**Mini position servo for model aircraft**

**Who and why**
- Builders of model gliders and small electric aircraft need a strong rudder servo for narrow fuselages.
- We sell it to kit brands and as a spare, 30,000 a year.

**Must fit**
- Tray opening 29.5 × 14 mm; four 2 mm screws on a 35.6 × 6.5 mm rectangle, driven by hand into thin plywood.
- Pushrod wire of 1.2 mm.
- Arms for the A15T spline: 15 teeth, 3.9 mm across.
- Receiver header: three 0.64 mm square pins at 2.54 mm, with the next servo's row 2.54 mm away.
- Supply 4.8 to 6 V; pulses of 1 to 2 ms, neutral at 1.5 ms.

**Performance at 4.8 V**
- Stall torque 0.27 N m; 36 N on the pushrod at stall, 12 N in steady work.
- Speed 440°/s without load.
- At most 3.4 W from the receiver.
- Arm swing at least ±45°, rod travel at least 10 mm.
- Free play at the arm at most 1°.

**Size and mass**
- At most 40 mm high with arm and screw, and 48 mm long with the lead's exit.
- At most 22 g.

**Use**
- Propeller vibration, hard landings, dust and damp grass; no immersion.
- The owner can replace stripped gears with a small screwdriver.

**Cost and making**
- Works cost at most €12.
- We are a small-mechanism maker with presses, lathes, mills, die casting, plastic, rubber and metal-powder moulding, gear cutting from module 0.3 up, heat treatment, grinding, plating and board assembly. Regular suppliers cover motors, sensors, bearings, springs, extrusions and fasteners.

The designer's answer:

## What the pushrod asks of the motor

At 36 N and 0.27 N m the link radius can't exceed 7.5 mm. I take 7.5, so steady work is 12 N × 7.5 mm = 0.09 N m.

The 3.4 W limit allows 0.71 A at 4.8 V. A bought coreless motor, 10 mm across and 13 long, stalls at 0.69 A and 1.8 mN m and runs at 17,000 rpm. If bridge and gears pass 70%, torque asks for a ratio of at least 0.27 / (0.0018 × 0.7) = 214. Speed allows at most 17,000 / 73.3 = 232. Between them, 8:33, 8:34, 8:34 and 12:35 give 217, and so 470°/s before gear drag. A winding for 16,000 rpm would give 442, and drag takes more than the 2 to spare.

## Fitting 217:1 into a 14 mm slot

The case is 28.5 × 13 mm, which leaves 0.5 mm a side in the tray. Module 0.3 is our finest.

| Choice | Taken | Alternative | Why it loses |
|---|---|---|---|
| Reduction | four spur stages | three stages of 6:1 | 48 teeth on an 8-tooth pinion are 14.4 mm at the pitch circle, wider than the tray opening |
| Gear axes | two pins, one of them shared by two gears | every gear on its own axis in a row | 25.8 mm of centres, plus motor and wheel radii, is 36 mm |
| Motor | upright | lying | needs a right-angle first pair, whose mesh depends on endwise setting |
| Position sensor | potentiometer on the output | magnet and chip | dearer, and needs a second board 10 mm above the first |
| Closing the case | four long screws | welding | the owner couldn't reach the gears |

The output wheel is 10.86 mm across in a room of 11.2. The side wall beside it is down to 0.84 mm, and a larger wheel would thin it further.

Height adds up from below: floor 1, squeezed pad 1.7, board 0.8, motor 13 and deck 1 put the gear deck at 17.5 mm. The gears fill the space up to the lid, whose top is at 28.5.

## Teeth that carry from 1.5 to 51 N

At stall, with about 8% lost per stage, the meshes carry 1.5, 6, 22 and 51 N (the last is 0.27 N m / 5.25 mm). Bending is force / (width × module × 0.3):

- First wheel, 1 mm wide: 17 MPa. Moulded acetal will do, and it is cheap.
- Second wheel, 1 mm: 67 MPa, about where acetal yields. Brass.
- Third wheel, 1.5 mm: 163 MPa. In brass, 23 N along the line of action on a relative radius of 0.33 mm would press with about 1,100 MPa and dent the flanks. Hardened steel.
- Output wheel, 2 mm: 283 MPa. Hardened steel.

Eight-tooth pinions would be undercut, so they are shifted out by half a module and their wheels in by as much.

## A pin above the motor shaft

The outer pin lies only 0.15 mm from the motor's axis, so it can't stand in the deck. A moulded hood over the motor pinion carries it. The hood is cut back 0.1 mm outside the first wheel's tips, so that this wheel can drop down its pin.

The middle pin, 1.16 mm thick, takes 55 N × 8.0 × 1.7 / 9.7 = 77 N mm from the last mesh and at most 24 from the one before. On 0.153 mm³ that is 660 MPa, which hardened bearing steel bears, as it yields only above 1,500.

## One shaft for wheel, arm and sensor

With rod and mesh pulling the same way, the upper support sees 36 × 17.1 / 12.2 + 55 × 9.2 / 12.2 = 92 N. A plain plastic bore would wear and add play, so a 4 × 7 × 2 ball bearing sits there. The lower end sees up to 28 N, when they pull opposite ways, and runs greased in the deck.

The bearing slips over the 3.9 mm spline. A tab on the gear meets stops in the top case at ±90°. The potentiometer's split blade springs into a tapered socket in the shaft, so no play lies between shaft and sensor.

Six lobes on fifteen spline teeth let the arm be set every 12°, so it is never more than 6° off square to the rod.

## Holding on to plywood

Rubber grommets take up vibration, and brass eyelets stop the owner's screws from crushing them. A 36 N pull across the case, 16.8 mm above the tray, puts 46 N on each hole. At the root of a 1.4 mm lug that would be 46 × 3.55 / 2.12 = 77 MPa, and damp PA6-GF30 bears roughly 100. A lug torn off in flight can send the model into someone, so the lugs are 2 mm thick: 77 × (1.4 / 2)² = 38 MPa. The pushrod is still better run lengthwise. A pull test must show that the 1 mm end wall behind them holds too, and so do the screws in thin plywood.

## Materials and processes at 30,000 a year

| Pieces | Material | Process and what it asks |
|---|---|---|
| Top case, middle case, bottom cover | PA6-GF30 | injection moulded; 0.5° draft, walls about 1 mm |
| Horn, plug housing | PA6 | injection moulded |
| First wheel | acetal | injection moulded; bore shaped to its pinion |
| Motor pinion | brass C360 | turned, hobbed |
| Second wheel | brass C260 | blanked, reamed, hobbed |
| Third wheel | steel DC01 | blanked, reamed, hobbed, carbonitrided with the bore masked, as stubs can't bite into a hard skin |
| Two small pinions, third pinion | 16MnCr5 | turned, hobbed through, case-hardened; teeth turned down to stubs that bite into the wheel |
| Output gear | 16MnCr5 | metal injection moulded, tapped, case-hardened, journals ground |
| Strain relief; grommets | TPE; NBR | injection moulded; compression moulded |
| Eyelets | brass C260 | deep drawn |
| Label; pad | PET; foam | die cut |
| Board | FR4 | etched, populated |

The cost aim settles the output gear: moulding forms teeth, spline, tab and socket in one shot, where cutting would need a set-up for each.

Motor, potentiometer, bearing, pins, screws and socket contacts are bought.

## No wires but the lead

The board lies flat under the motor. Motor tags, potentiometer legs and the lead's three cores are soldered straight into it. The lead arches to a soft boot in the end wall. The plug is 2.5 mm thick, to let plugs stand side by side at 2.54, if moulding keeps to that.

## Putting it together, and opening it again

1. Press the three wheels onto their pinions and the motor pinion onto the motor, and glue the motor in from below; the 3.2 mm pinion passes the 3.55 mm hole.
2. Screw in the potentiometer, fit board and boot, solder from below.
3. Press in the pins, drop the three gears on them, then the output gear with its bearing.
4. Fit top case, bottom cover with pad, and four screws.
5. Fit plug, label, grommets and eyelets; calibrate; fit the horn at neutral.

For new gears, the owner takes the servo out of its tray, removes the horn and four screws and lifts the top case.

## Check against the brief

| Target | Verdict |
|---|---|
| 0.27 N m; 36 and 12 N | to be tested: 1.8 mN m × 217 × 0.7 = 0.27, with no reserve |
| 440°/s | to be tested: 17,000 rpm × 6 / 217 = 470 before gear drag, which may take 30 |
| 3.4 W | to be tested: 4.8 V × 0.695 A = 3.3 W at stall, electronics included; in a full-speed reversal the current would double for an instant, 4.8 V × 1.38 A = 6.6 W, so the controller holds the motor to 0.7 A, which slows reversals a little; its accuracy is to be tested, as stall torque needs 0.69 A and the limit already means 4.8 V × 0.705 A = 3.38 W |
| ±45°, 10 mm of rod | met: ±50° and 11.5 mm with the arm square; at ±45° with the arm 6° off, the rod still travels 10.5 mm and clears the hub by 0.19 mm, but at the full ±50° it can touch, so a leaflet, still to be written, must tell the builder to keep the throw to 46° then |
| Free play 1° | **missed**: (0.02 backlash + 0.04 pin play) / 5.25 mm is already 0.65° at the last mesh; estimate for the whole train 1.9°, to be measured; pin play, backlash and seat errors must all be halved, 1.9° / 2 = 0.95° before the pins lean under load, at the cost of finer bores and reamed seats; the model doesn't have this, and it holds up release; what has to be worked out is how the moulded cases can hold the pins' centres, as gears with half the play bind once two pins stand 0.01 / (2 tan 20°) + 0.02 = 0.03 mm too close; the gears must then be tested for binding and, as 0.95° is half an estimate, for play |
| Tray, screws, spline, pushrod | met by size: case 28.5 × 13 mm in 29.5 × 14; 2.1 mm eyelet holes on 35.6 × 6.5; 15 teeth, 3.9 across; 1.3 mm link holes for 1.2 wire |
| Header | pins met by size, with contacts for 0.64 mm square at 2.54; side by side to be tested, as 2.5 mm plugs at 2.54 leave only 0.04 mm for moulding error |
| 4.8 to 6 V, pulses of 1 to 2 ms | to be tested; with the 0.7 A limit the stall loads at 6 V rise by 0.7 / 0.69, about 1%, which means 38 MPa at the lugs in a pull across the case and 93 N on the ball bearing, to be checked against its static rating; without it they would rise by a quarter, to 47 MPa and 115 N |
| 40 mm high, 48 long | met: 36.0 and 43.3 |
| 22 g | to be tested: estimate 19 |
| Vibration, landings, dust, damp | to be tested |
| Gears replaceable | met for the three compound gears and the output gear; the motor pinion is pressed onto the glued-in motor and stays there, but it can't be the one to strip: the acetal wheel it drives yields at about 67 MPa, or 67 / 17 = 4 times its stall load, and brass C360 bears at least 120 |
| €12 | not costed, which must be done before release; moulded case and output gear, acetal first wheel and potentiometer serve it |

Weak spots still open:
- The outer pin's seat is only 1.4 mm deep. Leaning pins add an estimated 0.5° of play under load. Even with the rest halved that makes 0.95 + 0.5 = 1.45°, so the pins need deeper, stiffer seats before release.
- The brass wheel sees about 700 MPa of contact pressure at stall and 400 in steady work, so its wear needs a life test. If it wears too fast, it must be hardened steel like the third.
- The bearing is open, and the hole above it has no seal. Unless it survives the dust and damp tests as it is, it must be a shielded one with a seal above.
- A long stall puts about 3 W into a 4 g motor. Cutting the power would leave the rudder loose in flight, so the controller must lower the current to a third, 0.69 / 3 = 0.23 A, before the winding overheats; so far the design has only the 0.7 A limit. A third leaves a ninth of the heat, 3.3 / 9 = 0.4 W, and about the 12 N of steady work; how soon that must be, and whether the motor then bears it for long, is to be tested.

design.py (build123d, millimetres) builds the pieces and their assembly, and ends with product, the parts list, where each made piece names the folder of its shop programs. Its other words: bodies: what moves as one, the first standing still; joins: how the copies of a body hold; joints: a tree, each at 0 in the pose drawn; flexible: thin and springy; stops: copies that meet at the end of a range; couples: gears, screws, belts and cables; cables: drawn only; order: each copy with the way it comes from, and how far; show: about six seconds of the product at work; yearly: how many are made in a year; spec: the ratings, loads, sizes and flows of such a product; drives: what moves each axis; tools: tool points with their payload; tolerances: datums, sizes and fits that matter, by piece. Part 1 of 2:

FILE: design.py
"""Mini RC servo: three-part case, four spur stages, potentiometer feedback, six-lobed horn, lead and plug."""
from math import acos, cos, degrees, radians, sin, tan

from build123d import *


# Case. Its three parts share one origin, under the middle of the bottom face.
CASE_L, CASE_W, CASE_H = 28.5, 13, 28.5
CORNER_R, EDGE_R, FOOT_R = 0.8, 0.5, 0.5
SEAM_Z = 17.5  # main seam, and top of the gear deck
COVER_H = 1.8  # lower seam
WALL = 1
DRAFT = 0.5
LIP_T, LIP_H, LIP_GAP = 0.8, 0.8, 0.1  # locating lips at both seams
LEAD_IN, INNER_R = 0.3, 0.3  # chamfer at the mouth of a seat, and radius in the corners of the shells
BOSS_D, BOSS_H, BOSS_R = 8.6, 1.5, 0.6
BOSS_HOLE = 5.2  # clears the bearing's inner ring
PIP_D, PIP_H = 3.4, 0.9  # dome over the middle pin's seat
LABEL_L, LABEL_W, LABEL_T, LABEL_R, LABEL_X = 9, 11.4, 0.1, 0.7, -9
LABEL_MARGIN = 0.1  # it lies flush in a recess
DECK_Z = SEAM_Z - WALL  # underside of the deck
LID_Z = CASE_H - WALL  # underside of the top
RIB_T = 0.8
SLIP, PLAY, END_FLOAT, GAP = 0.05, 0.1, 0.2, 0.4  # locating fits, moulded fits, along the shafts, between turning faces

# Case screws, one in each corner
SCREW_IN = 1.55  # from the outer faces
SCREW_D, SCREW_PITCH, SCREW_HEAD_D, SCREW_HEAD_H = 1.4, 0.45, 2.5, 0.8
CASE_SCREW_L = 20
SCREW_CLEAR, SCREW_PILOT, PILOT_DEPTH, POST_R, POST_BLEND = 1.6, 1.1, 5, 1.5, 0.5
SCREW_WAIST_Z = (COVER_H + SEAM_Z) / 2  # where two core pins meet in each long hole
NOTCH_R = 1.35  # corner notch round the head
SCREW_GRID = (CASE_L - 2 * SCREW_IN, CASE_W - 2 * SCREW_IN, 2, 2)

# Mounting lugs, grommets and eyelets (for 2 mm screws)
MOUNT_L, MOUNT_W = 35.6, 6.5
LUG_SPAN, LUG_Z, LUG_T, LUG_R = 39.5, 18.5, 2, 1
LUG_HOLE, LUG_SLOT = 4.4, 3
GROMMET_D, GROMMET_FLANGE, GROMMET_CROWN, GROMMET_EDGE = 6, 1.8, 1.1, 0.3
GROMMET_H = LUG_T + 2 * GROMMET_FLANGE
EYELET_D, EYELET_T, EYELET_H = 3.2, 0.35, 5.4
EYELET_FLANGE, EYELET_R, EYELET_NOSE_R, EYELET_HOLE, GROMMET_BORE = 4.6, 0.3, 0.1, 2.1, 3
MOUNT_GRID = (MOUNT_L, MOUNT_W, 2, 2)

# Gear train: 8:33, 8:34 twice, then 12:35, which is 217:1. Pinions are shifted out and their wheels in.
# Teeth, pins and the output's lower journal are greased
MODULE = 0.3
PRESSURE_ANGLE, BACKLASH = 20, 0.02  # off the pinions and the acetal wheel; the metal wheels have full teeth
FIRST_TEETH, WHEEL_TEETH, OUTPUT_TEETH, SMALL_TEETH, THIRD_TEETH = 33, 34, 35, 8, 12
SMALL_SHIFT, THIRD_SHIFT = 0.5, 0.4
SMALL_TIP = 3.2  # turned a little short, so that the teeth keep a land
TOPPING = 0.05  # off the wheels' diameter, so that their tips stay clear of the small pinions' base circle
FIRST_TIP = MODULE * (FIRST_TEETH + 2 - 2 * SMALL_SHIFT) - TOPPING
WHEEL_TIP = MODULE * (WHEEL_TEETH + 2 - 2 * SMALL_SHIFT) - TOPPING
THIRD_TIP = MODULE * (THIRD_TEETH + 2 + 2 * THIRD_SHIFT)
OUTPUT_TIP = MODULE * (OUTPUT_TEETH + 2 - 2 * THIRD_SHIFT)
OUTPUT_X = CASE_L / 2 - 7
MID_X = OUTPUT_X - MODULE * (THIRD_TEETH + OUTPUT_TEETH) / 2
OUTER_X = MID_X - MODULE * (SMALL_TEETH + WHEEL_TEETH) / 2  # the outer pin stands over the motor
MOTOR_X = MID_X - MODULE * (SMALL_TEETH + FIRST_TEETH) / 2
SMALL_ANGLE = 180 / SMALL_TEETH  # a small pinion turns a gap to its wheel
GEAR_BORE, PIN_PLAY, PIN_BOSS_D = 1.2, 0.04, 3  # with the backlash and the seats, 1.9 degrees of play at the horn
PIN_D, MID_PIN_L, OUTER_PIN_L = GEAR_BORE - PIN_PLAY, 14, 8
PIN_GRIP, SEAT_FLATS = 0.02, 8  # the deck's seats have flats, which crush where the moulding comes out small
MID_PIN_FREE, OUTER_PIN_FREE = 0.02, 0.08  # the middle pin alone locates the top case; the outer seat takes up the error in pitch
# Bands of the gear train's bores and seats, under and over their size, and the zone for the axes of the pins' and the motor's seats
GEAR_BORE_BAND, MOTOR_PINION_BAND, SEAT_ZONE = [0, 0.032], [0, 0.02], 0.1
MID_SEAT_BAND, OUTER_SEAT_BAND, HOUSING_BAND = [-0.02, 0.045], [-0.03, 0.035], [-0.04, 0.045]
DECK_BORE_BAND, NOSE_SEAT_BAND = [-0.07, 0], [-0.04, 0.03]
BITE = 0.08  # of the tooth stubs into their wheel, on the diameter
WHEEL_T, THIRD_WHEEL_T, OUTPUT_WHEEL_T = 1, 1.5, 2
SMALL_PINION_L, THIRD_PINION_L, MOTOR_PINION_L = 4.6, 4.3, 1.5
SMALL_SEAT, THIRD_SEAT = 2.5, 3.5  # wheel bores, pressed on turned-down tooth stubs
STUB_PROUD = 0.2  # the stubs stand out under the wheel as a thrust face
PINION_CHAMFER, STUB_FILLET, WHEEL_CHAMFER = 0.1, 0.2, 0.15
CASE_DEPTH = 0.05  # hard skin of all steel teeth, a sixth of the module
HOOD_D, HOOD_ROOM, HOOD_H, HOOD_SEAT = 5.4, 1.4, 3.2, 1.4  # carries the outer pin over the motor pinion
HOOD_RIB_L, HOOD_RIB_H, HOOD_RIB_ANGLE = 5, 2, 135
FIRST_Z = SEAM_Z
SECOND_Z = SEAM_Z + HOOD_H
THIRD_Z = FIRST_Z + SMALL_PINION_L
MOTOR_PINION_Z = FIRST_Z + STUB_PROUD + WHEEL_T - MOTOR_PINION_L
MID_PIN_Z = CASE_H - END_FLOAT - MID_PIN_L
OUTER_PIN_Z = SECOND_Z - HOOD_SEAT

# Output gear and its bearing (MR74, open, 4 x 7 x 2), at the top of their end float
BEARING_BORE, BEARING_D, BEARING_W, RING_T = 4, 7, 2, 0.4
BEARING_Z, OUTPUT_Z = 27.2, 14.6
OUTPUT_WHEEL_Z = THIRD_Z + STUB_PROUD + THIRD_WHEEL_T + GAP
JOURNAL_D, JOURNAL_L, STEM_D, SHOULDER_D = 3.1, 3, 3.3, 4.8
DECK_BORE, DECK_BOSS_D, WHEEL_ROOM = 3.2, 5.2, 11.2
BEARING_SEAT, BEARING_HOUSING = BEARING_BORE + 0.005, BEARING_D + 0.02  # k5 and a push fit
CAGE_DEPTH = 0.2
SPLINE_TEETH, SPLINE_D, SPLINE_ROOT, SPLINE_L = 15, 3.9, 3.35, 3  # the A15T micro servo spline
SPLINE_GRIP, NECK_D = 0.02, 3.95  # the horn is tight by this a side; the bearing slips over the neck
TRAVEL = 90  # each way to the stops
TAB_IN, TAB_OUT, TAB_H, TAB_ANGLE, STOP_BACK = 3.8, 5.2, 1, 15, 2.4
TAP_DRILL, DRILL_DEPTH, TAP_DEPTH = 1.6, 5.4, 4.6  # M2

# Horn and its screw
HORN_Z, HORN_H, HORN_T, HUB_D = 30.4, 4.8, 1.5, 7.8
LOBES, HORN_R, LOBE_R, LOBE_FLANK, VALLEY_R, HORN_EDGE = 6, 9.5, 2.5, 20, 1.2, 0.4
HORN_ANGLE, HORN_RECESS_D, HORN_RECESS = -3, 6, 0.7
LINK_R, LINK_HOLE = 7.5, 1.3  # for a 1.2 pushrod, which clears the hub to 52 degrees
HORN_HEAD_D, HORN_HEAD_H, HORN_HEAD_RIM = 5.7, 1.5, 0.7
HORN_SCREW_ANGLE = 15
HORN_SCREW_D, HORN_SCREW_PITCH, HORN_SCREW_L, HORN_CLEAR = 2, 0.4, 5, 2.2

# Motor
MOTOR_D, MOTOR_L, MOTOR_R, MOTOR_NOSE_D, MOTOR_NOSE_H = 10, 13, 0.4, 3.5, 0.5
MOTOR_CAP_D, MOTOR_CAP_H = 9, 0.3  # its plastic end cap stands on the board
MOTOR_SHAFT_D, MOTOR_SHAFT_L = 1, 2.2
KNURL_D, KNURL_GROOVE, KNURL_RIDGES = 1.04, 0.09, 12  # the grooves take twice the brass that the ridges displace
MOTOR_TAG_X, MOTOR_TAG_Y, MOTOR_TAG_L = 2, 3, 1.3
TAG_T, MOTOR_TAG_W, POT_LEG_W = 0.3, 1, 0.5  # tags and legs, which are soldered into the board
CRADLE_D, CRADLE_H, CRADLE_FRONT, CRADLE_BACK = 10.15, 6, 4, 2.5

# Potentiometer
POT_Z, POT_D, POT_H, POT_PILOT_D, POT_PILOT_H = 13.6, 9, 3.5, 2.2, 0.6
POT_SHAFT_D, POT_FLATS, POT_SHAFT_L, POT_SLIT = 1.5, 1, 5, 0.2  # the blade stands clear of the deck, where it is set to mid travel
SOCKET_D, SOCKET_FLATS, SOCKET_DEPTH, SOCKET_TAPER = 1.9, 1.25, 4.4, 2.5  # springs in the blade's tips, and lets it float lengthwise
SOCKET_MOUTH = 2.2  # funnel that turns the blade into line
POT_EAR_X, POT_EAR_Y, POT_EAR_D, POT_EAR_T, POT_SCREW_L = -5, 3.4, 3, 1, 4
POT_PILOT_DEPTH = 3.5
POT_LEG_Y, POT_LEG_PITCH = 3.6, 1.8

# Board and its pad. The board lies against the motor and two ribs, between the screw posts, and holds the motor in its cradle.
BOARD_L, BOARD_W, BOARD_T, BOARD_R = 21.8, 10.4, 0.8, 0.5
BOARD_TOP = DECK_Z - MOTOR_L
BOARD_Z = BOARD_TOP - BOARD_T
BOARD_RIB_X, BOARD_GRIP = 9.4, 0.5
PAD_L, PAD_W, PAD_T, PAD_R, PAD_HOLE = 7.4, 8, 2.5, 0.5, 2  # squeezed by a third, it presses board and motor home
PAD_SHOULDER_X, PAD_TONGUE_W = 1, 4  # its tongue passes between the motor's tags
PAD_HALF = [(-PAD_L / 2, PAD_W / 2), (PAD_SHOULDER_X, PAD_W / 2), (PAD_SHOULDER_X, PAD_TONGUE_W / 2), (PAD_L / 2, PAD_TONGUE_W / 2)]
PAD_CORNERS = [(x, -y) for x, y in PAD_HALF] + PAD_HALF[::-1]
LEAD_HOLE_X, LEAD_HOLE_PITCH = 2.75, 2
LEAD_HOLE_D, POT_HOLE_D, MOTOR_HOLE_D, BOARD_HOLE_D = 0.8, 0.9, 1.3, 3.8  # the last clears the motor's rear bearing
LEAD_HOLES = [(LEAD_HOLE_X, k * LEAD_HOLE_PITCH) for k in (-1, 0, 1)]  # plus, ground, signal
POT_HOLES = [(OUTPUT_X + k * POT_LEG_PITCH, POT_LEG_Y) for k in (-1, 0, 1)]  # ground, wiper, reference
MOTOR_HOLES = [(MOTOR_X + MOTOR_TAG_X, k * MOTOR_TAG_Y) for k in (-1, 1)]

# Lead and strain relief
CORE_D, LEAD_Z = 1.3, 5.3
BOOT_L, BOOT_ROOT, BOOT_TIP, BOOT_R = 8.3, (6.6, 3.1), (5.3, 2.7), 1.1
BOOT_NECK, BOOT_FLANGE, BOOT_FLANGE_T = (5.3, 2.7), (6.2, 3.6), 0.8
BOOT_SQUEEZE = 0.2  # on the lead, and again by the bottom cover
BOOT_SLOT = (3 * CORE_D - BOOT_SQUEEZE, CORE_D - BOOT_SQUEEZE)
BOOT_MOUTH = (3 * CORE_D + 2 * PLAY, CORE_D + 2 * PLAY)  # the slot widens toward the tip, where the lead is threaded in
LEAD_R = 4  # the lead arches over the board, with slack, and drops square into its holes

# Plug: three sockets at 2.54 for 0.64 square pins; plugs stand side by side on a 2.54 header
PLUG_PITCH, PLUG_L, PLUG_W, PLUG_T = 2.54, 14.5, 7.9, 2.5
PLUG_NOSE, PLUG_BEVEL, PLUG_NOSE_R = 9.5, 0.5, 0.4  # the bevel keys it in the receiver
PLUG_EAR, PLUG_EAR_L, PLUG_EAR_LAND = 0.7, 1, 0.4
WINDOW_W, WINDOW_START, WINDOW_END, WINDOW_BAR = 1.2, 0.7, 4.6, 0.7
CELL_W, CELL_H, PIN_ENTRY, ENTRY_TAPER = 1.8, 1.55, 1.2, 14
CONTACT_W, CONTACT_H, CONTACT_BOX, CONTACT_L, CONTACT_T = 1.4, 1.2, 4.5, 11.5, 0.2
LANCE_L, LANCE_W, LANCE_RISE = 2.7, 0.9, 0.55
PLUG_AT, PLUG_ROLL, PLUG_RISE, PLUG_YAW = (-36.9, 9.6, 0.68), 10, 2, 4.5

FOOT = (Align.CENTER, Align.CENTER, Align.MIN)
HANG = (Align.CENTER, Align.CENTER, Align.MAX)


def lean(height):
    """What the draft takes off a side over that height."""
    return height * tan(radians(DRAFT))


def polar(r, angle):
    return r * cos(radians(angle)), r * sin(radians(angle))


def up(z):
    return Plane.XY.offset(z)


def down(z):
    return Plane(origin=(0, 0, z), x_dir=(1, 0, 0), z_dir=(0, 0, -1))


COVER_INSET = lean(SEAM_Z - COVER_H)  # the case is this much slimmer a side at the lower seam
BOOT_X = CASE_L / 2 - lean(SEAM_Z - LEAD_Z - BOOT_ROOT[1] / 2)
BOOT_GROOVE = WALL + PLAY
BOOT_BACK = BOOT_GROOVE + BOOT_FLANGE_T


def case_outline(plane, inset=0):
    with BuildSketch(plane) as plan:
        RectangleRounded(CASE_L - 2 * inset, CASE_W - 2 * inset, CORNER_R - inset)
    return plan.sketch


def case_room(plane, inset=0):
    """The inside of the case between its four screw posts."""
    with BuildSketch(plane) as plan:
        Rectangle(CASE_L - 2 * (WALL + inset), CASE_W - 2 * (WALL + inset))
        with GridLocations(*SCREW_GRID):
            Circle(POST_R + inset, mode=Mode.SUBTRACT)
        fillet(plan.vertices(), POST_BLEND)
    return plan.sketch


def drafted_room(z, top, inset=0):
    """The inside from its mouth at z up to top, narrowing by the draft."""
    with BuildPart() as room:
        extrude(case_room(up(z), inset), top - z)
        draft(room.faces().filter_by(Plane.XY, reverse=True), up(z), DRAFT)
        fillet(room.edges().group_by(Axis.Z)[-1], INNER_R)
    return room.part


def gear_outline(teeth, shift, outside, z=0, backlash=0, angle=0):
    """Involute spur teeth, one of them at angle from +x."""
    pitch, tip = MODULE * teeth / 2, outside / 2
    root, base = pitch - MODULE * (1.25 - shift), pitch * cos(radians(PRESSURE_ANGLE))
    thickness = MODULE * (radians(90) + 2 * shift * tan(radians(PRESSURE_ANGLE))) - backlash

    def involute(r):
        return tan(acos(base / r)) - acos(base / r)

    def half(r):
        return degrees(thickness / (2 * pitch) + involute(pitch) - involute(r))

    start, step = max(root, base), 360 / teeth
    flank = [(r, half(r)) for r in (start, (start + tip) / 2, tip)]
    with BuildLine() as tooth:
        for side in (-1, 1):
            ThreePointArc(*[polar(r, side * a) for r, a in flank])
            if root < base:
                Line(polar(root, side * half(base)), polar(base, side * half(base)))
        CenterArc((0, 0), tip, -half(tip), 2 * half(tip))
        CenterArc((0, 0), root, half(start), step - 2 * half(start))
    with BuildSketch(up(z)) as outline:
        make_face([edge.rotate(Axis.Z, angle + k * step) for k in range(teeth) for edge in tooth.edges()])
    return outline.sketch


def spline_outline(z, angle=0, grip=0):
    step = 360 / SPLINE_TEETH
    tooth = [(SPLINE_ROOT, -0.38), (SPLINE_D, -0.12), (SPLINE_D, 0.12), (SPLINE_ROOT, 0.38)]
    with BuildSketch(up(z)) as outline:
        Polygon(*[polar(d / 2 - grip, angle + (k + share) * step) for k in range(SPLINE_TEETH) for d, share in tooth], align=None)
    return outline.sketch


def two_flats(z, d, across):
    """Section of the potentiometer's shaft and of its socket."""
    with BuildSketch(up(z)) as blade:
        Circle(d / 2)
        Rectangle(2 * d, across, mode=Mode.INTERSECT)
    return blade.sketch


def tooth_lead_in(outside, z, way):
    """The ring that chamfers the teeth's ends at z; way is 1 at their lower end and -1 at their upper."""
    with BuildPart() as ring:
        with BuildSketch(Plane.XZ):
            with BuildLine():
                tip = outside / 2
                Polyline((tip - WHEEL_CHAMFER, z), (tip + WHEEL_CHAMFER, z), (tip + WHEEL_CHAMFER, z + 2 * way * WHEEL_CHAMFER), close=True)
            make_face()
        revolve(axis=Axis.Z)
    return ring.part


def make_top_case():
    with BuildPart() as case:
        # shell
        lug_top = LUG_Z + LUG_T
        extrude(case_outline(up(SEAM_Z)), lug_top - SEAM_Z)
        extrude(case_outline(up(lug_top)), CASE_H - lug_top, taper=DRAFT)
        fillet(case.edges().group_by(Axis.Z)[-1], EDGE_R)
        # slotted lugs
        with BuildSketch(up(LUG_Z)):
            RectangleRounded(LUG_SPAN, CASE_W, LUG_R)
            with GridLocations(*MOUNT_GRID):
                Circle(LUG_HOLE / 2, mode=Mode.SUBTRACT)
            with GridLocations(MOUNT_L + LUG_HOLE, MOUNT_W, 2, 2):
                Rectangle(LUG_HOLE, LUG_SLOT, mode=Mode.SUBTRACT)
        extrude(amount=LUG_T)
        # blends at the lugs' roots
        with BuildSketch(Plane.XZ.shift_origin((0, 0, LUG_Z + LUG_T / 2))):
            Rectangle(CASE_L + 2 * INNER_R, LUG_T + 2 * INNER_R)
            with GridLocations(CASE_L + 2 * INNER_R, LUG_T + 2 * INNER_R, 2, 2):
                Circle(INNER_R, mode=Mode.SUBTRACT)
        extrude(amount=CASE_W / 2 - CORNER_R, both=True)
        add(drafted_room(SEAM_Z, LID_Z), mode=Mode.SUBTRACT)
        # label recess, output boss and pip
        with BuildSketch(down(CASE_H).shift_origin((LABEL_X, 0, CASE_H))):
            RectangleRounded(LABEL_L + 2 * LABEL_MARGIN, LABEL_W + 2 * LABEL_MARGIN, LABEL_R + LABEL_MARGIN)
        extrude(amount=LABEL_T, mode=Mode.SUBTRACT)
        with Locations((OUTPUT_X, 0, CASE_H)):
            Cylinder(BOSS_D / 2, BOSS_H, align=FOOT)
        fillet(case.edges().group_by(Axis.Z)[-1], BOSS_R)
        with BuildSketch(Plane.XZ.shift_origin((MID_X, 0, CASE_H))):
            with BuildLine():
                TangentArc((0, PIP_H), (PIP_D / 2, 0), tangent=(1, 0))
                Polyline((PIP_D / 2, 0), (0, 0), (0, PIP_H))
            make_face()
        revolve(axis=Axis((MID_X, 0, 0), (0, 0, 1)))
        # two stops for the output gear's tab, set back behind the bearing's lead-in
        stop_angle, stop_y, stop_z = TRAVEL + TAB_ANGLE, (CASE_W - WALL) / 2, OUTPUT_WHEEL_Z + OUTPUT_WHEEL_T + END_FLOAT
        with BuildSketch(down(LID_Z).shift_origin((OUTPUT_X, 0, LID_Z))):
            Polygon((0, 0), (stop_y / tan(radians(stop_angle)), stop_y), (-STOP_BACK, stop_y), (-STOP_BACK, STOP_BACK), align=None)
            mirror(about=Plane.XZ)
            Circle(BEARING_HOUSING / 2 + LEAD_IN, mode=Mode.SUBTRACT)
        extrude(amount=LID_Z - stop_z)
        # the side walls are relieved where the output gear turns
        with Locations((OUTPUT_X, 0, stop_z)):
            Cone(WHEEL_ROOM / 2 + lean(stop_z - SEAM_Z), WHEEL_ROOM / 2, stop_z - SEAM_Z, align=HANG, mode=Mode.SUBTRACT)
        # bearing seat
        with Locations((OUTPUT_X, 0, LID_Z)):
            Cylinder(BEARING_HOUSING / 2, BEARING_Z + BEARING_W - LID_Z, align=FOOT, mode=Mode.SUBTRACT)
            Cone(BEARING_D / 2 + LEAD_IN, BEARING_D / 2, LEAD_IN, align=FOOT, mode=Mode.SUBTRACT)
            Cylinder(BOSS_HOLE / 2, WALL + BOSS_H, align=FOOT, mode=Mode.SUBTRACT)
        # pin seats, whose bosses hold the gears down
        for x, free, gear_top, pin_top in ((MID_X, MID_PIN_FREE, THIRD_Z + THIRD_PINION_L, MID_PIN_Z + MID_PIN_L),
                                           (OUTER_X, OUTER_PIN_FREE, SECOND_Z + SMALL_PINION_L, OUTER_PIN_Z + OUTER_PIN_L)):
            with Locations((x, 0, gear_top + END_FLOAT)):
                Cylinder(PIN_BOSS_D / 2, LID_Z - gear_top - END_FLOAT, align=FOOT)
                Cylinder((PIN_D + free) / 2, pin_top - gear_top, align=FOOT, mode=Mode.SUBTRACT)
                Cone(PIN_D / 2 + LEAD_IN, PIN_D / 2, LEAD_IN, align=FOOT, mode=Mode.SUBTRACT)
        # pilot holes for the case screws
        with Locations(down(SEAM_Z)), GridLocations(*SCREW_GRID):
            Cylinder(SCREW_PILOT / 2, PILOT_DEPTH, align=HANG, mode=Mode.SUBTRACT)
            Cone(SCREW_PILOT / 2, SCREW_PILOT / 2 + LEAD_IN, LEAD_IN, align=HANG, mode=Mode.SUBTRACT)
    return case.part


def make_middle_case():
    with BuildPart() as case:
        # shell and deck
        extrude(case_outline(down(SEAM_Z)), SEAM_Z - COVER_H, taper=DRAFT)
        add(drafted_room(COVER_H, DECK_Z, COVER_INSET), mode=Mode.SUBTRACT)
        # lip for the top case, broken where the first wheel turns
        with BuildSketch(up(SEAM_Z)):
            add(case_room(Plane.XY, LIP_GAP))
            add(case_room(Plane.XY, LIP_GAP + LIP_T), mode=Mode.SUBTRACT)
            with Locations((MID_X, 0)):
                Rectangle(WHEEL_TIP, CASE_W, mode=Mode.SUBTRACT)
        extrude(amount=LIP_H)
        # motor cradle
        inner_w, inner_end, cradle_r = CASE_W - WALL, (CASE_L - WALL) / 2, CRADLE_D / 2
        with BuildSketch(down(DECK_Z).shift_origin((MOTOR_X, 0, DECK_Z))):
            Circle(MOTOR_D / 2 + WALL)
            Rectangle(MOTOR_D, inner_w - WALL, align=(Align.MIN, Align.CENTER), mode=Mode.INTERSECT)
            with Locations((-CRADLE_BACK, 0)):
                Rectangle(CRADLE_BACK + CRADLE_FRONT, inner_w, align=(Align.MIN, Align.CENTER))
            Rectangle(inner_end + MOTOR_X, WALL, align=(Align.MAX, Align.CENTER))
        extrude(amount=CRADLE_H, taper=DRAFT)
        # bosses under the deck: middle pin, output journal, potentiometer screws
        with Locations((MID_X, 0, DECK_Z)):
            Cylinder(PIN_BOSS_D / 2, DECK_Z - MID_PIN_Z + RIB_T, align=HANG)
        with BuildSketch(up(POT_Z)):
            with Locations((OUTPUT_X, 0)):
                Circle(DECK_BOSS_D / 2)
            with Locations((OUTPUT_X + POT_EAR_X, 0)), GridLocations(0, 2 * POT_EAR_Y, 1, 2):
                Circle(POT_EAR_D / 2)
            with Locations((OUTPUT_X + POT_EAR_X, 0)), GridLocations(0, POT_EAR_Y + inner_w / 2, 1, 2):
                Rectangle(POT_EAR_D, inner_w / 2 - POT_EAR_Y)
        extrude(amount=DECK_Z - POT_Z)
        with Locations((MOTOR_X, 0, DECK_Z)):
            Cone(cradle_r + lean(CRADLE_H), cradle_r, CRADLE_H, align=HANG, mode=Mode.SUBTRACT)
            with Locations((0, 0, -CRADLE_H)):
                Cone(cradle_r + LEAD_IN, cradle_r, LEAD_IN, align=FOOT, mode=Mode.SUBTRACT)
        # ribs that the board lies against
        rib_in = BOARD_W / 2 - BOARD_GRIP - lean(MOTOR_L)
        with BuildSketch(down(DECK_Z)):
            with Locations((BOARD_RIB_X, 0)), GridLocations(0, rib_in + inner_w / 2, 1, 2):
                Rectangle(WALL, inner_w / 2 - rib_in)
        extrude(amount=DECK_Z - BOARD_TOP, taper=DRAFT)
        # hood over the motor pinion, open toward the first wheel, which passes it on its way down the pin
        with BuildSketch(up(SEAM_Z)):
            with Locations((MOTOR_X, 0)):
                Circle(HOOD_D / 2)
                Rectangle(HOOD_D, HOOD_D, align=(Align.MAX, Align.CENTER), mode=Mode.INTERSECT)
            with Locations((OUTER_X, 0)):
                Circle(PIN_BOSS_D / 2)
            with Locations((MID_X, 0)):
                Circle(FIRST_TIP / 2 + PLAY, mode=Mode.SUBTRACT)
        extrude(amount=HOOD_H, taper=DRAFT)
        with Locations((MOTOR_X, 0, SEAM_Z)), PolarLocations(0, 2, HOOD_RIB_ANGLE, 2 * (360 - 2 * HOOD_RIB_ANGLE)):
            Box(HOOD_RIB_L, RIB_T, HOOD_RIB_H, align=(Align.MIN, Align.CENTER, Align.MIN))
        with Locations((MOTOR_X, 0, DECK_Z)):
            Cylinder((MOTOR_NOSE_D + SLIP) / 2, WALL + HOOD_ROOM, align=FOOT, mode=Mode.SUBTRACT)
        # seats of the pins and of the output journal
        for x, floor, mouth, lead_in in ((MID_X, MID_PIN_Z, SEAM_Z, LEAD_IN), (OUTER_X, OUTER_PIN_Z, SECOND_Z, LEAD_IN / 2)):
            flat = (PIN_D - PIN_GRIP) / 2
            with BuildSketch(up(floor).shift_origin((x, 0, floor))):
                RegularPolygon(flat, SEAT_FLATS, major_radius=False, rotation=180 / SEAT_FLATS)
            extrude(amount=mouth - floor, mode=Mode.SUBTRACT)
            with Locations((x, 0, mouth)):
                Cone(flat - SLIP, flat + lead_in, lead_in + SLIP, align=HANG, mode=Mode.SUBTRACT)
        with Locations((OUTPUT_X, 0, SEAM_Z)):
            Cylinder(DECK_BORE / 2, SEAM_Z - OUTPUT_Z + END_FLOAT, align=HANG, mode=Mode.SUBTRACT)
            Cone(DECK_BORE / 2, DECK_BORE / 2 + LEAD_IN, LEAD_IN, align=HANG, mode=Mode.SUBTRACT)
        # pilot and screw holes of the potentiometer
        with Locations((OUTPUT_X, 0, POT_Z)):
            Cylinder((POT_PILOT_D + PLAY) / 2, OUTPUT_Z - POT_Z, align=FOOT, mode=Mode.SUBTRACT)
            with Locations((POT_EAR_X, 0)), GridLocations(0, 2 * POT_EAR_Y, 1, 2):
                Cylinder(SCREW_PILOT / 2, POT_PILOT_DEPTH, align=FOOT, mode=Mode.SUBTRACT)
        # case screw holes, and the notch for the strain relief
        waist, half = SCREW_CLEAR / 2, SEAM_Z - SCREW_WAIST_Z
        with Locations((0, 0, SCREW_WAIST_Z)), GridLocations(*SCREW_GRID):
            Cone(waist, waist + lean(half), half, align=FOOT, mode=Mode.SUBTRACT)
            Cone(waist + lean(half), waist, half, align=HANG, mode=Mode.SUBTRACT)
        notch_h = LEAD_Z + BOOT_NECK[1] / 2 - COVER_H
        with BuildSketch(up(COVER_H)):
            with Locations((inner_end, 0)):
                Rectangle(2 * WALL, BOOT_NECK[0] + 2 * lean(notch_h))
        extrude(amount=notch_h, taper=DRAFT, mode=Mode.SUBTRACT)
    return case.part


def make_bottom_cover():
    with BuildPart() as cover:
        extrude(case_outline(down(COVER_H), COVER_INSET), COVER_H, taper=DRAFT)
        fillet(cover.edges().group_by(Axis.Z)[0], FOOT_R)
        # locating lip, which also backs the board and the motor in a knock
        lip, lip_h = COVER_INSET + LIP_GAP, BOARD_Z - END_FLOAT - COVER_H
        extrude(case_room(up(COVER_H), lip), lip_h)
        extrude(case_room(up(WALL), lip + LIP_T), BOARD_Z - WALL, mode=Mode.SUBTRACT)
        fillet(cover.edges().filter_by_position(Axis.Z, WALL - SLIP, WALL + SLIP).filter_by(Plane.XY), INNER_R)
        # tongue that closes the notch and squeezes the strain relief onto the lead
        with Locations((CASE_L / 2 - COVER_INSET, 0, COVER_H)):
            Box(WALL, BOOT_NECK[0] - PLAY, LEAD_Z - BOOT_NECK[1] / 2 + BOOT_SQUEEZE - COVER_H, align=(Align.MAX, Align.CENTER, Align.MIN))
            Box(WALL + LIP_T, BOOT_NECK[0] - PLAY, lip_h, align=(Align.MAX, Align.CENTER, Align.MIN))
        # corner notches for the screw heads
        with BuildSketch():
            with GridLocations(CASE_L, CASE_W, 2, 2):
                RectangleRounded(2 * (SCREW_IN + NOTCH_R), 2 * (SCREW_IN + NOTCH_R), NOTCH_R)
        extrude(amount=SCREW_HEAD_H, mode=Mode.SUBTRACT)
        with GridLocations(*SCREW_GRID):
            Cylinder(SCREW_CLEAR / 2, COVER_H, align=FOOT, mode=Mode.SUBTRACT)
    return cover.part


def make_label():
    with BuildPart() as label:
        with BuildSketch():
            RectangleRounded(LABEL_L, LABEL_W, LABEL_R)
        extrude(amount=LABEL_T)
    return label.part


def make_grommet():
    with BuildPart() as grommet:
        with BuildSketch(Plane.XZ) as section:
            with Locations((GROMMET_BORE / 2, 0)):
                Rectangle((GROMMET_D - GROMMET_BORE) / 2, GROMMET_H, align=(Align.MIN, Align.CENTER))
            fillet(section.vertices().group_by(Axis.X)[-1], GROMMET_CROWN)
            fillet(section.vertices().group_by(Axis.X)[0], EYELET_R)
            with Locations((LUG_HOLE / 2, 0)):
                Rectangle(GROMMET_D, LUG_T, align=(Align.MIN, Align.CENTER), mode=Mode.SUBTRACT)
            fillet(section.vertices().group_by(Axis.X)[-1].filter_by(lambda v: abs(v.Y) < LUG_T / 2 + 0.01), GROMMET_EDGE)
        revolve(axis=Axis.Z)
    return grommet.part


def make_eyelet(flange=EYELET_FLANGE, hole=EYELET_HOLE):
    """A drawn cup with its bottom pierced; the rounded nose leads it into the grommet."""
    with BuildPart() as eyelet:
        with BuildSketch(Plane.XZ) as section:
            bore, outside, floor = EYELET_D / 2 - EYELET_T, EYELET_D / 2, EYELET_H - EYELET_T
            Polygon((bore, 0), (flange / 2, 0), (flange / 2, EYELET_T), (outside, EYELET_T), (outside, EYELET_H),
                    (hole / 2, EYELET_H), (hole / 2, floor), (bore, floor), align=None)
            for corner, radius in (((bore, 0), EYELET_R + EYELET_T), ((outside, EYELET_T), EYELET_R),
                                   ((outside, EYELET_H), EYELET_NOSE_R + EYELET_T), ((bore, floor), EYELET_NOSE_R)):
                fillet(section.vertices().sort_by_distance(corner)[0], radius)
        revolve(axis=Axis.Z)
    return eyelet.part


def wheel(thickness, bore):
    with BuildPart() as gear:
        extrude(gear_outline(WHEEL_TEETH, -SMALL_SHIFT, WHEEL_TIP), thickness)
        with Locations((0, 0, thickness)):
            CounterSinkHole(bore / 2, bore / 2 + WHEEL_CHAMFER, counter_sink_angle=90)
    return gear.part


def make_first_wheel():
    """Its bore has the form of the pinion's stubs, which drive it by their flanks."""
    with BuildPart() as gear:
        extrude(gear_outline(FIRST_TEETH, -SMALL_SHIFT, FIRST_TIP, backlash=BACKLASH), WHEEL_T)
        extrude(gear_outline(SMALL_TEETH, SMALL_SHIFT, SMALL_SEAT, backlash=2 * BACKLASH, angle=SMALL_ANGLE), WHEEL_T, mode=Mode.SUBTRACT)
        mouth = SMALL_SEAT / 2 + WHEEL_CHAMFER
        with Locations((0, 0, WHEEL_T)):
            Cone(mouth - WHEEL_T / 2, mouth, WHEEL_T / 2, align=HANG, mode=Mode.SUBTRACT)
    return gear.part


def make_second_wheel():
    return wheel(WHEEL_T, SMALL_SEAT)


def make_third_wheel():
    return wheel(THIRD_WHEEL_T, THIRD_SEAT)


def plain_pinion(teeth, shift, outside, length, bore):
    """Teeth along the whole length, with a lead-in for the shaft below and for the mating wheel above."""
    with BuildPart() as gear:
        extrude(gear_outline(teeth, shift, outside, backlash=BACKLASH), length)
        add(tooth_lead_in(outside, length, -1), mode=Mode.SUBTRACT)
        with Locations(down(0)):
            CounterSinkHole(bore / 2, bore / 2 + WHEEL_CHAMFER, counter_sink_angle=90)
    return gear.part


def pinion(teeth, shift, outside, length, seat, wheel_t):
    """At the lower end the teeth are turned down to stubs that bite into the wheel."""
    stub, stub_l = (seat + BITE) / 2, wheel_t + STUB_PROUD
    with BuildPart() as gear:
        add(plain_pinion(teeth, shift, outside, length, GEAR_BORE))
        with BuildSketch(Plane.XZ) as step:
            Polygon((stub - PINION_CHAMFER, 0), (outside, 0), (outside, stub_l), (stub, stub_l), (stub, PINION_CHAMFER), align=None)
            fillet(step.vertices().sort_by_distance((stub, stub_l, 0))[0], STUB_FILLET)
        revolve(axis=Axis.Z, mode=Mode.SUBTRACT)
    return gear.part


def make_small_pinion():
    return pinion(SMALL_TEETH, SMALL_SHIFT, SMALL_TIP, SMALL_PINION_L, SMALL_SEAT, WHEEL_T)


def make_third_pinion():
    return pinion(THIRD_TEETH, THIRD_SHIFT, THIRD_TIP, THIRD_PINION_L, THIRD_SEAT, THIRD_WHEEL_T)


def make_motor_pinion():
    return plain_pinion(SMALL_TEETH, SMALL_SHIFT, SMALL_TIP, MOTOR_PINION_L, MOTOR_SHAFT_D)


WHEEL_UP = OUTPUT_WHEEL_Z - OUTPUT_Z  # heights on the output gear, from its lower end
SEAT_UP = BEARING_Z - OUTPUT_Z
SPLINE_UP = HORN_Z - OUTPUT_Z
OUTPUT_L = SPLINE_UP + SPLINE_L


def make_output_gear(stock=0, tapped=True):
    """stock: left on both journals for grinding."""
    with BuildPart() as gear:
        extrude(gear_outline(OUTPUT_TEETH, -THIRD_SHIFT, OUTPUT_TIP, WHEEL_UP), OUTPUT_WHEEL_T)
        add(tooth_lead_in(OUTPUT_TIP, WHEEL_UP, 1), mode=Mode.SUBTRACT)
        # lower journal, stem, bearing shoulder and seat
        Cylinder(JOURNAL_D / 2 + stock, JOURNAL_L, align=FOOT)
        with Locations((0, 0, JOURNAL_L)):
            Cone(STEM_D / 2, STEM_D / 2 + lean(WHEEL_UP - JOURNAL_L), WHEEL_UP - JOURNAL_L, align=FOOT)
        with Locations((0, 0, SEAT_UP)):
            Cylinder(SHOULDER_D / 2, SEAT_UP - WHEEL_UP, align=HANG)
            Cylinder(BEARING_SEAT / 2 + stock, BEARING_W + LEAD_IN, align=FOOT)
            Cylinder(NECK_D / 2, SPLINE_UP - SEAT_UP, align=FOOT)
        extrude(spline_outline(SPLINE_UP, HORN_ANGLE), SPLINE_L)
        # stop tab
        with BuildSketch(Plane.XZ.rotated((0, 0, -TAB_ANGLE))):
            with Locations((TAB_IN, WHEEL_UP + OUTPUT_WHEEL_T)):
                Rectangle(TAB_OUT - TAB_IN, TAB_H, align=(Align.MIN, Align.MIN))
        revolve(axis=Axis.Z, revolution_arc=2 * TAB_ANGLE)
        # socket for the potentiometer, thread for the horn screw
        extrude(two_flats(0, SOCKET_D, SOCKET_FLATS), SOCKET_DEPTH, taper=SOCKET_TAPER, mode=Mode.SUBTRACT)
        Cone(SOCKET_MOUTH / 2, POT_FLATS / 2, (SOCKET_MOUTH - POT_FLATS) / 2, align=FOOT, mode=Mode.SUBTRACT)
        if tapped:
            with Locations((0, 0, OUTPUT_L)):
                Hole(TAP_DRILL / 2, DRILL_DEPTH)
                Hole(HORN_SCREW_D / 2, TAP_DEPTH)
    return gear.part


def make_horn():
    point = HORN_R - LOBE_R + LOBE_R / sin(radians(LOBE_FLANK))
    valley = point * sin(radians(LOBE_FLANK)) / sin(radians(LOBE_FLANK + 180 / LOBES))
    with BuildPart() as horn:
        with BuildSketch(up(HORN_H - HORN_T)) as star:
            Polygon(*[polar(valley if k % 2 else point, k * 180 / LOBES) for k in range(2 * LOBES)], align=None)
            fillet(star.vertices().sort_by_distance((0, 0, 0))[:LOBES], VALLEY_R)
            fillet(star.vertices().sort_by_distance((0, 0, 0))[-LOBES:], LOBE_R)
        extrude(amount=HORN_T)
        fillet(horn.edges().filter_by(Plane.XY), HORN_EDGE)
        Cone(HUB_D / 2, HUB_D / 2 + lean(HORN_H - HORN_T), HORN_H - HORN_T, align=FOOT)
        fillet(horn.edges().filter_by(GeomType.CIRCLE).filter_by_position(Axis.Z, HORN_H - HORN_T, HORN_H - HORN_T).sort_by(SortBy.LENGTH)[-1], HORN_EDGE)
        # inner spline with its lead-in
        extrude(spline_outline(0, grip=SPLINE_GRIP), SPLINE_L, mode=Mode.SUBTRACT)
        Cone(SPLINE_D / 2 + LEAD_IN, SPLINE_ROOT / 2 - LEAD_IN, 2 * LEAD_IN, align=FOOT, mode=Mode.SUBTRACT)
        with Locations((0, 0, HORN_H)):
            CounterBoreHole(HORN_CLEAR / 2, HORN_RECESS_D / 2, HORN_RECESS)
        with PolarLocations(LINK_R, LOBES):
            Hole(LINK_HOLE / 2)
    return horn.part


def cross_recess(z, span):
    with BuildSketch(down(z)) as cross:
        Rectangle(span, span / 4)
        Rectangle(span / 4, span)
    return cross.sketch


def make_horn_screw():
    with BuildPart() as screw:
        with BuildSketch(Plane.XZ):
            with BuildLine():
                r, tip = HORN_SCREW_D / 2, HORN_SCREW_PITCH / 2
                TangentArc((0, HORN_HEAD_H), (HORN_HEAD_D / 2, HORN_HEAD_RIM), tangent=(1, 0))
                Polyline((HORN_HEAD_D / 2, HORN_HEAD_RIM), (HORN_HEAD_D / 2, 0), (r, 0), (r, tip - HORN_SCREW_L), (r - tip, -HORN_SCREW_L), (0, -HORN_SCREW_L), (0, HORN_HEAD_H))
            make_face()
        revolve(axis=Axis.Z)
        extrude(cross_recess(HORN_HEAD_H, HORN_HEAD_D / 2), HORN_HEAD_H - HORN_HEAD_RIM, taper=10, mode=Mode.SUBTRACT)
    return screw.part


def tapping_screw(length):
    with BuildPart() as screw:
        Cylinder(SCREW_HEAD_D / 2, SCREW_HEAD_H, align=FOOT)
        fillet(screw.edges().group_by(Axis.Z)[-1], SCREW_HEAD_H / 2)
        Cylinder(SCREW_D / 2, length, align=HANG)
        chamfer(screw.edges().group_by(Axis.Z)[0], SCREW_PITCH / 2)
        extrude(cross_recess(SCREW_HEAD_H, SCREW_D), SCREW_HEAD_H / 2, mode=Mode.SUBTRACT)
    return screw.part


def make_case_screw():
    return tapping_screw(CASE_SCREW_L)


def make_potentiometer_screw():
    return tapping_screw(POT_SCREW_L)


def gear_pin(length):
    with BuildPart() as pin:
        Cylinder(PIN_D / 2, length, align=FOOT)
        chamfer(pin.edges().filter_by(GeomType.CIRCLE), PINION_CHAMFER)
    return pin.part


def make_middle_pin():
    return gear_pin(MID_PIN_L)


def make_outer_pin():
    return gear_pin(OUTER_PIN_L)


def make_bearing_inner_ring():
    with BuildPart() as ring:
        Cylinder(BEARING_BORE / 2 + RING_T, BEARING_W, align=FOOT)
        Hole(BEARING_BORE / 2)
    return ring.part


def make_bearing_outer_ring():
    with BuildPart() as ring:
        Cylinder(BEARING_D / 2, BEARING_W, align=FOOT)
        Hole(BEARING_BORE / 2 + RING_T + SLIP)
        with Locations((0, 0, 0), (0, 0, BEARING_W)):
            Cylinder(BEARING_D / 2 - RING_T, 2 * CAGE_DEPTH, mode=Mode.SUBTRACT)
    return ring.part


def make_motor_can():
    with BuildPart() as can:
        Cylinder(MOTOR_D / 2, MOTOR_L - MOTOR_CAP_H, align=HANG)
        fillet(can.edges().group_by(Axis.Z)[-1], MOTOR_R)
        Cylinder(MOTOR_CAP_D / 2, MOTOR_L, align=HANG)
        Cylinder(MOTOR_NOSE_D / 2, MOTOR_NOSE_H, align=FOOT)
        with Locations((0, 0, -MOTOR_L)):
            Cylinder(MOTOR_NOSE_D / 2, MOTOR_NOSE_H, align=HANG)  # rear bearing
            with Locations((MOTOR_TAG_X, 0)), GridLocations(0, 2 * MOTOR_TAG_Y, 1, 2):
                Box(TAG_T, MOTOR_TAG_W, MOTOR_TAG_L, align=HANG)  # solder tags
        Hole((MOTOR_SHAFT_D + SLIP) / 2)
    return can.part


def make_motor_rotor():
    """The shaft ends flush in the rear bearing, where the press backs it up while the pinion goes on."""
    with BuildPart() as rotor:
        with Locations((0, 0, MOTOR_SHAFT_L)):
            Cylinder(MOTOR_SHAFT_D / 2, MOTOR_SHAFT_L + MOTOR_L + MOTOR_NOSE_H, align=HANG)
        chamfer(rotor.edges().group_by(Axis.Z)[-1], PINION_CHAMFER)
        # straight knurl under the pinion
        knurl_plane, knurl_l = up(MOTOR_SHAFT_L - MOTOR_PINION_L), MOTOR_PINION_L - 2 * PINION_CHAMFER
        with BuildSketch(knurl_plane):
            Circle(KNURL_D)
        extrude(amount=knurl_l, mode=Mode.SUBTRACT)
        with BuildSketch(knurl_plane):
            Circle(KNURL_D / 2)
            with PolarLocations(KNURL_D / 2, KNURL_RIDGES):
                RegularPolygon(KNURL_GROOVE, 4, mode=Mode.SUBTRACT)
        extrude(amount=knurl_l)
    return rotor.part


def make_potentiometer_body():
    with BuildPart() as pot:
        Cylinder(POT_D / 2, POT_H, align=HANG)
        Cylinder(POT_PILOT_D / 2, POT_PILOT_H, align=FOOT)
        with BuildSketch(down(0)):  # two fixing ears
            for side in (-1, 1):
                SlotCenterPoint((POT_EAR_X / 2, side * POT_EAR_Y / 2), (POT_EAR_X, side * POT_EAR_Y), POT_EAR_D)
            with Locations((POT_EAR_X, 0)), GridLocations(0, 2 * POT_EAR_Y, 1, 2):
                Circle(SCREW_CLEAR / 2, mode=Mode.SUBTRACT)
        extrude(amount=POT_EAR_T)
        with Locations((0, POT_LEG_Y, -POT_H)), GridLocations(POT_LEG_PITCH, 0, 3, 1):
            Box(POT_LEG_W, TAG_T, POT_Z - POT_H - BOARD_TOP + MOTOR_TAG_L, align=HANG)  # legs, which end level with the motor's tags
        with Locations((0, 0, POT_PILOT_H)):
            Hole((POT_SHAFT_D + SLIP) / 2, POT_H)
    return pot.part


def make_potentiometer_shaft():
    with BuildPart() as shaft:
        with Locations((0, 0, POT_PILOT_H)):
            Cylinder(POT_SHAFT_D / 2, POT_H, align=HANG)
        extrude(two_flats(POT_PILOT_H, POT_SHAFT_D, POT_FLATS), POT_SHAFT_L - POT_PILOT_H)
        chamfer(shaft.edges().group_by(Axis.Z)[-1], WHEEL_CHAMFER)
        with Locations((0, 0, POT_PILOT_H)):
            Box(2 * POT_SHAFT_D, POT_SLIT, POT_SHAFT_L, align=FOOT, mode=Mode.SUBTRACT)
    return shaft.part


def board_outline():
    with BuildSketch() as plan:
        RectangleRounded(BOARD_L, BOARD_W, BOARD_R)
        with Locations((MOTOR_X, 0)):
            Circle(BOARD_HOLE_D / 2, mode=Mode.SUBTRACT)
    return plan.sketch


def make_board():
    with BuildPart() as board:
        extrude(board_outline(), BOARD_T)
        for holes, d in ((LEAD_HOLES, LEAD_HOLE_D), (POT_HOLES, POT_HOLE_D), (MOTOR_HOLES, MOTOR_HOLE_D)):
            with Locations(*holes):
                Hole(d / 2)
    return board.part


def make_insulating_pad():
    with BuildPart() as pad:
        with BuildSketch() as plan:
            Polygon(*PAD_CORNERS, align=None)
            fillet(plan.vertices(), PAD_R)
        extrude(amount=PAD_T)
        Hole(PAD_HOLE / 2)  # clears the motor's shaft
    return pad.part


def boot_slot():
    """The lead's way through the strain relief, which narrows until it grips at the neck."""
    with BuildPart() as slot:
        for x, size in ((-BOOT_BACK, BOOT_SLOT), (BOOT_L, BOOT_MOUTH)):
            with BuildSketch(Plane.YZ.offset(x)):
                SlotOverall(*size)
        loft(ruled=True)
    return slot.part


def make_strain_relief():
    with BuildPart() as boot:
        for x, size in ((0, BOOT_ROOT), (BOOT_L, BOOT_TIP)):
            with BuildSketch(Plane.YZ.offset(x)):
                RectangleRounded(*size, BOOT_R)
        loft(ruled=True)
        # neck and inner flange
        Box(BOOT_GROOVE, *BOOT_NECK, align=(Align.MAX, Align.CENTER, Align.CENTER))
        with BuildSketch(Plane.YZ.offset(-BOOT_GROOVE)):
            RectangleRounded(*BOOT_FLANGE, EDGE_R)
        extrude(amount=-BOOT_FLANGE_T)
        add(boot_slot(), mode=Mode.SUBTRACT)
    return boot.part


def plug_cells():
    """The three rooms for the contacts, open at the rear."""
    with BuildPart() as cells:
        with BuildSketch(Plane(origin=(PLUG_L, 0, PLUG_T / 2), x_dir=(0, 1, 0), z_dir=(-1, 0, 0))):
            with GridLocations(PLUG_PITCH, 0, 3, 1):
                Rectangle(CELL_W, CELL_H)
        extrude(amount=PLUG_L - WINDOW_START, taper=DRAFT)
    return cells.part


def plug_entries():
    """The three funnels for the receiver's pins."""
    with BuildPart() as entries:
        with BuildSketch(Plane.YZ.shift_origin((0, 0, PLUG_T / 2))):
            with GridLocations(PLUG_PITCH, 0, 3, 1):
                Rectangle(PIN_ENTRY, PIN_ENTRY)
        extrude(amount=WINDOW_START, taper=ENTRY_TAPER)
    return entries.part


def make_plug_housing():
    with BuildPart() as plug:
        with BuildSketch() as plan:
            Rectangle(PLUG_L, PLUG_W, align=(Align.MIN, Align.CENTER))
            fillet(plan.vertices().group_by(Axis.X)[0], PLUG_NOSE_R)
            ear = [(PLUG_L - PLUG_EAR_L, PLUG_W / 2), (PLUG_L - PLUG_EAR_LAND, PLUG_W / 2 + PLUG_EAR), (PLUG_L, PLUG_W / 2 + PLUG_EAR)]
            Polygon(*[(x, -y) for x, y in ear], *reversed(ear), align=None)  # grip ears
        extrude(amount=PLUG_T)
        with BuildSketch(Plane.YZ):
            with Locations((PLUG_W / 2, PLUG_T)):
                RegularPolygon(PLUG_BEVEL, 4)
        extrude(amount=PLUG_NOSE, mode=Mode.SUBTRACT)
        add(plug_cells(), mode=Mode.SUBTRACT)
        add(plug_entries(), mode=Mode.SUBTRACT)
        # windows; the lances catch on the bars between them
        with BuildSketch(down(PLUG_T)):
            for start, end in ((WINDOW_START, WINDOW_END), (WINDOW_END + WINDOW_BAR, PLUG_NOSE)):
                with Locations(((start + end) / 2, 0)), GridLocations(0, PLUG_PITCH, 1, 3):
                    Rectangle(end - start, WINDOW_W)
        extrude(amount=PLUG_T / 2, mode=Mode.SUBTRACT)
    return plug.part

def make_socket_contact():
    with BuildPart() as contact:
        with BuildSketch(Plane.YZ):
            Rectangle(CONTACT_W, CONTACT_H)
            Rectangle(CONTACT_W - 2 * CONTACT_T, CONTACT_H - 2 * CONTACT_T, mode=Mode.SUBTRACT)
        extrude(amount=CONTACT_L)
        with Locations((CONTACT_BOX, 0, 0)):  # open crimp trough
            Box(CONTACT_L, CONTACT_W, CONTACT_H, align=(Align.MIN, Align.CENTER, Align.MIN), mode=Mode.SUBTRACT)
        tip, top = WINDOW_END - WINDOW_START - END_FLOAT, CONTACT_H / 2
        with BuildSketch(Plane.XZ):  # lance
            Polygon((tip - LANCE_L, top - CONTACT_T), (tip, top + LANCE_RISE - CONTACT_T), (tip, top + LANCE_RISE), (tip - LANCE_L, top), align=None)
        extrude(amount=LANCE_W / 2, both=True)
    return contact.part


PLUG = Pos(*PLUG_AT) * Rot(Z=PLUG_YAW) * Rot(Y=-PLUG_RISE) * Rot(X=PLUG_ROLL)
FLIP = Rot(X=180)
GROMMET_Z = LUG_Z + LUG_T / 2

if __name__ == "__main__":
    grommet, eyelet, small_pinion, contact = make_grommet(), make_eyelet(), make_small_pinion(), make_socket_contact()
    case_screw, pot_screw = make_case_screw(), make_potentiometer_screw()
    assembly = Compound(children=[
        Location() * make_middle_case(),  # Middle case-1
        Location() * make_top_case(),  # Top case-1
        Location() * make_bottom_cover(),  # Bottom cover-1
        *[at * Pos(Z=SCREW_HEAD_H) * FLIP * case_screw for at in GridLocations(*SCREW_GRID)],  # Case screw
        Location((LABEL_X, 0, CASE_H - LABEL_T)) * make_label(),  # Label-1
        *[at * Pos(Z=GROMMET_Z) * grommet for at in GridLocations(*MOUNT_GRID)],  # Grommet
        *[at * Pos(Z=GROMMET_Z - GROMMET_H / 2 - EYELET_T) * eyelet for at in GridLocations(*MOUNT_GRID)],  # Eyelet
        Location((MOTOR_X, 0, DECK_Z)) * make_motor_can(),  # Motor can-1
        Location((MOTOR_X, 0, DECK_Z)) * make_motor_rotor(),  # Motor rotor-1
        Location((MOTOR_X, 0, MOTOR_PINION_Z)) * make_motor_pinion(),  # Motor pinion-1
        Location((MID_X, 0, MID_PIN_Z)) * make_middle_pin(),  # Middle pin-1
        Location((OUTER_X, 0, OUTER_PIN_Z)) * make_outer_pin(),  # Outer pin-1
        Location((MID_X, 0, FIRST_Z + STUB_PROUD)) * make_first_wheel(),  # First wheel-1
        Location((MID_X, 0, FIRST_Z), SMALL_ANGLE) * small_pinion,  # Small pinion-1
        Location((OUTER_X, 0, SECOND_Z + STUB_PROUD)) * make_second_wheel(),  # Second wheel-1
        Location((OUTER_X, 0, SECOND_Z), SMALL_ANGLE) * small_pinion,  # Small pinion-2
        Location((MID_X, 0, THIRD_Z + STUB_PROUD)) * make_third_wheel(),  # Third wheel-1
        Location((MID_X, 0, THIRD_Z)) * make_third_pinion(),  # Third pinion-1
        Location((OUTPUT_X, 0, OUTPUT_Z)) * make_output_gear(),  # Output gear-1
        Location((OUTPUT_X, 0, BEARING_Z)) * make_bearing_inner_ring(),  # Bearing inner ring-1
        Location((OUTPUT_X, 0, BEARING_Z)) * make_bearing_outer_ring(),  # Bearing outer ring-1
        Location((OUTPUT_X, 0, HORN_Z), HORN_ANGLE) * make_horn(),  # Horn-1
        Location((OUTPUT_X, 0, HORN_Z + HORN_H - HORN_RECESS), HORN_SCREW_ANGLE) * make_horn_screw(),  # Horn screw-1
        Location((OUTPUT_X, 0, POT_Z)) * make_potentiometer_body(),  # Potentiometer body-1
        Location((OUTPUT_X, 0, POT_Z)) * make_potentiometer_shaft(),  # Potentiometer shaft-1
        *[Pos(OUTPUT_X + POT_EAR_X, y, POT_Z - POT_EAR_T) * FLIP * pot_screw for y in (-POT_EAR_Y, POT_EAR_Y)],  # Potentiometer screw
        Location((0, 0, BOARD_Z)) * make_board(),  # Board-1
        Location((MOTOR_X, 0, WALL)) * make_insulating_pad(),  # Insulating pad-1
        Location((BOOT_X, 0, LEAD_Z)) * make_strain_relief(),  # Strain relief-1
        PLUG * make_plug_housing(),  # Plug housing-1
        *[PLUG * Pos(WINDOW_START, k * PLUG_PITCH, PLUG_T / 2) * contact for k in (1, 0, -1)],  # Socket contact
    ])


def copies(piece, count):
    return [f"{piece}-{k + 1}" for k in range(count)]


def made(folder, material, finish):
    return {"folder": folder, "material": material, "finish": finish}


def tapping(length):
    return {"bought": f"tapping screw for plastics {SCREW_D} x {length}, pan head, cross recess", "material": "steel", "finish": "blackened steel",
            "threads": [{"male": True, "d": SCREW_D, "pitch": -SCREW_PITCH, "from": [0, 0, 0], "to": [0, 0, -length]}]}


def hinge(name, x, z):
    return {"name": name, "type": "hinge", "on": "case", "moves": name, "at": [x, 0, z], "axis": [0, 0, 1]}


def close_bore(x, z, d, band, **more):
    return {"at": [x, 0, z], "d": d, "size": band, **more}


def plug_point(x, y):
    return list((PLUG * Pos(x, y, PLUG_T / 2)).position)


PLUG_BACK = Plane(PLUG).x_dir
# The flat lead's middle line from the strain relief to the plug: place, heading in plan, dive, and the twist that lowers the red edge
LEAD_WAY = [((BOOT_X + BOOT_L, 0, LEAD_Z), 0, 0, 0),
            ((26, 0.5, 4.7), 15, 20, 55),
            ((29.2, 4.2, 2.7), 70, 25, 85),
            ((25.5, 8.5, 1.3), 170, 8, 20),
            ((19.5, 15, 0.7), 90, 0, 0),  # slack behind the case
            ((30, 42, 0.7), 80, 0, 0),
            ((23, 50, 0.7), 180, 0, 0),
            ((10, 50, 0.7), 180, 0, 0),
            ((4, 44, 0.7), 270, 0, 0),
            ((10, 38, 0.7), 0, 0, 0),
            ((14, 38, 0.7), 0, 0, 0),
            ((20, 32, 0.7), 270, 0, 0),
            ((14, 26, 0.7), 180, 0, 0),
            ((6, 26, 0.7), 180, 0, 0),
            ((0, 20, 0.7), 270, 0, 0),
            ((0, 16, 0.7), 270, 0, 0),
            ((-6, 9.5, 0.9), 185, -3, 0),
            ((-13, 9.2, 1.2), 178, -4, -10),
            ((-17, 9.9, 1.6), 172, -6, -12)]


def lead_core(k, finish):
    """Core k of the lead: -1 plus, 0 ground, 1 signal."""
    hole_y, flat_y, crown_x, crown_z, back = k * LEAD_HOLE_PITCH, k * CORE_D, LEAD_HOLE_X + LEAD_R, BOARD_TOP + LEAD_R, BOOT_X - BOOT_BACK
    run, fall = polar(1, degrees(acos(1 - (crown_z - LEAD_Z) / (2 * LEAD_R))))
    way = [([LEAD_HOLE_X, hole_y, BOARD_TOP], [0, 0, 1]), ([crown_x, (hole_y + flat_y) / 2, crown_z], [1, 0, 0]),
           ([(crown_x + back) / 2, flat_y, (crown_z + LEAD_Z) / 2], [run, 0, -fall]), ([back, flat_y, LEAD_Z], [1, 0, 0])]
    for place, heading, dive, twist in LEAD_WAY:
        core = Plane(Pos(*place) * Rot(Z=heading) * Rot(Y=dive) * Rot(X=twist) * Pos(Y=k * CORE_D))
        way.append((list(core.origin), list(core.x_dir)))
    for x, pitch in ((PLUG_L, PLUG_PITCH - (CELL_W - CORE_D) / 2), (WINDOW_START + CONTACT_L, PLUG_PITCH)):
        way.append((plug_point(x, -k * pitch), list(-PLUG_BACK)))
    return {"d": CORE_D, "finish": finish, "through": [["case", at, heading] for at, heading in way]}


MOTOR = "brushed coreless DC motor 10 x 13, through shaft 1 with knurled end, board tags, spark capacitor inside, 6 V at most; at 4.8 V 17000 rpm, stall 0.69 A and 1.8 mN m"
POTENTIOMETER = "sealed servo potentiometer 9 mm, 5k linear, 300 deg, split shaft with two flats, board legs"
BEARING = "ball bearing MR74, open, 4 x 7 x 2"
STALL, WORKING, ROD_NEWTONS = 0.27, 0.09, 12  # N m at the horn; a third of stall on the pushrod
LINK = list(Vector(OUTPUT_X, 0, HORN_Z + HORN_H) + polar(LINK_R, HORN_ANGLE))
ABOVE, BELOW = [0, 0, 1], [0, 0, -1]

product = {
    "name": "Mini RC servo",
    "yearly": 30000,
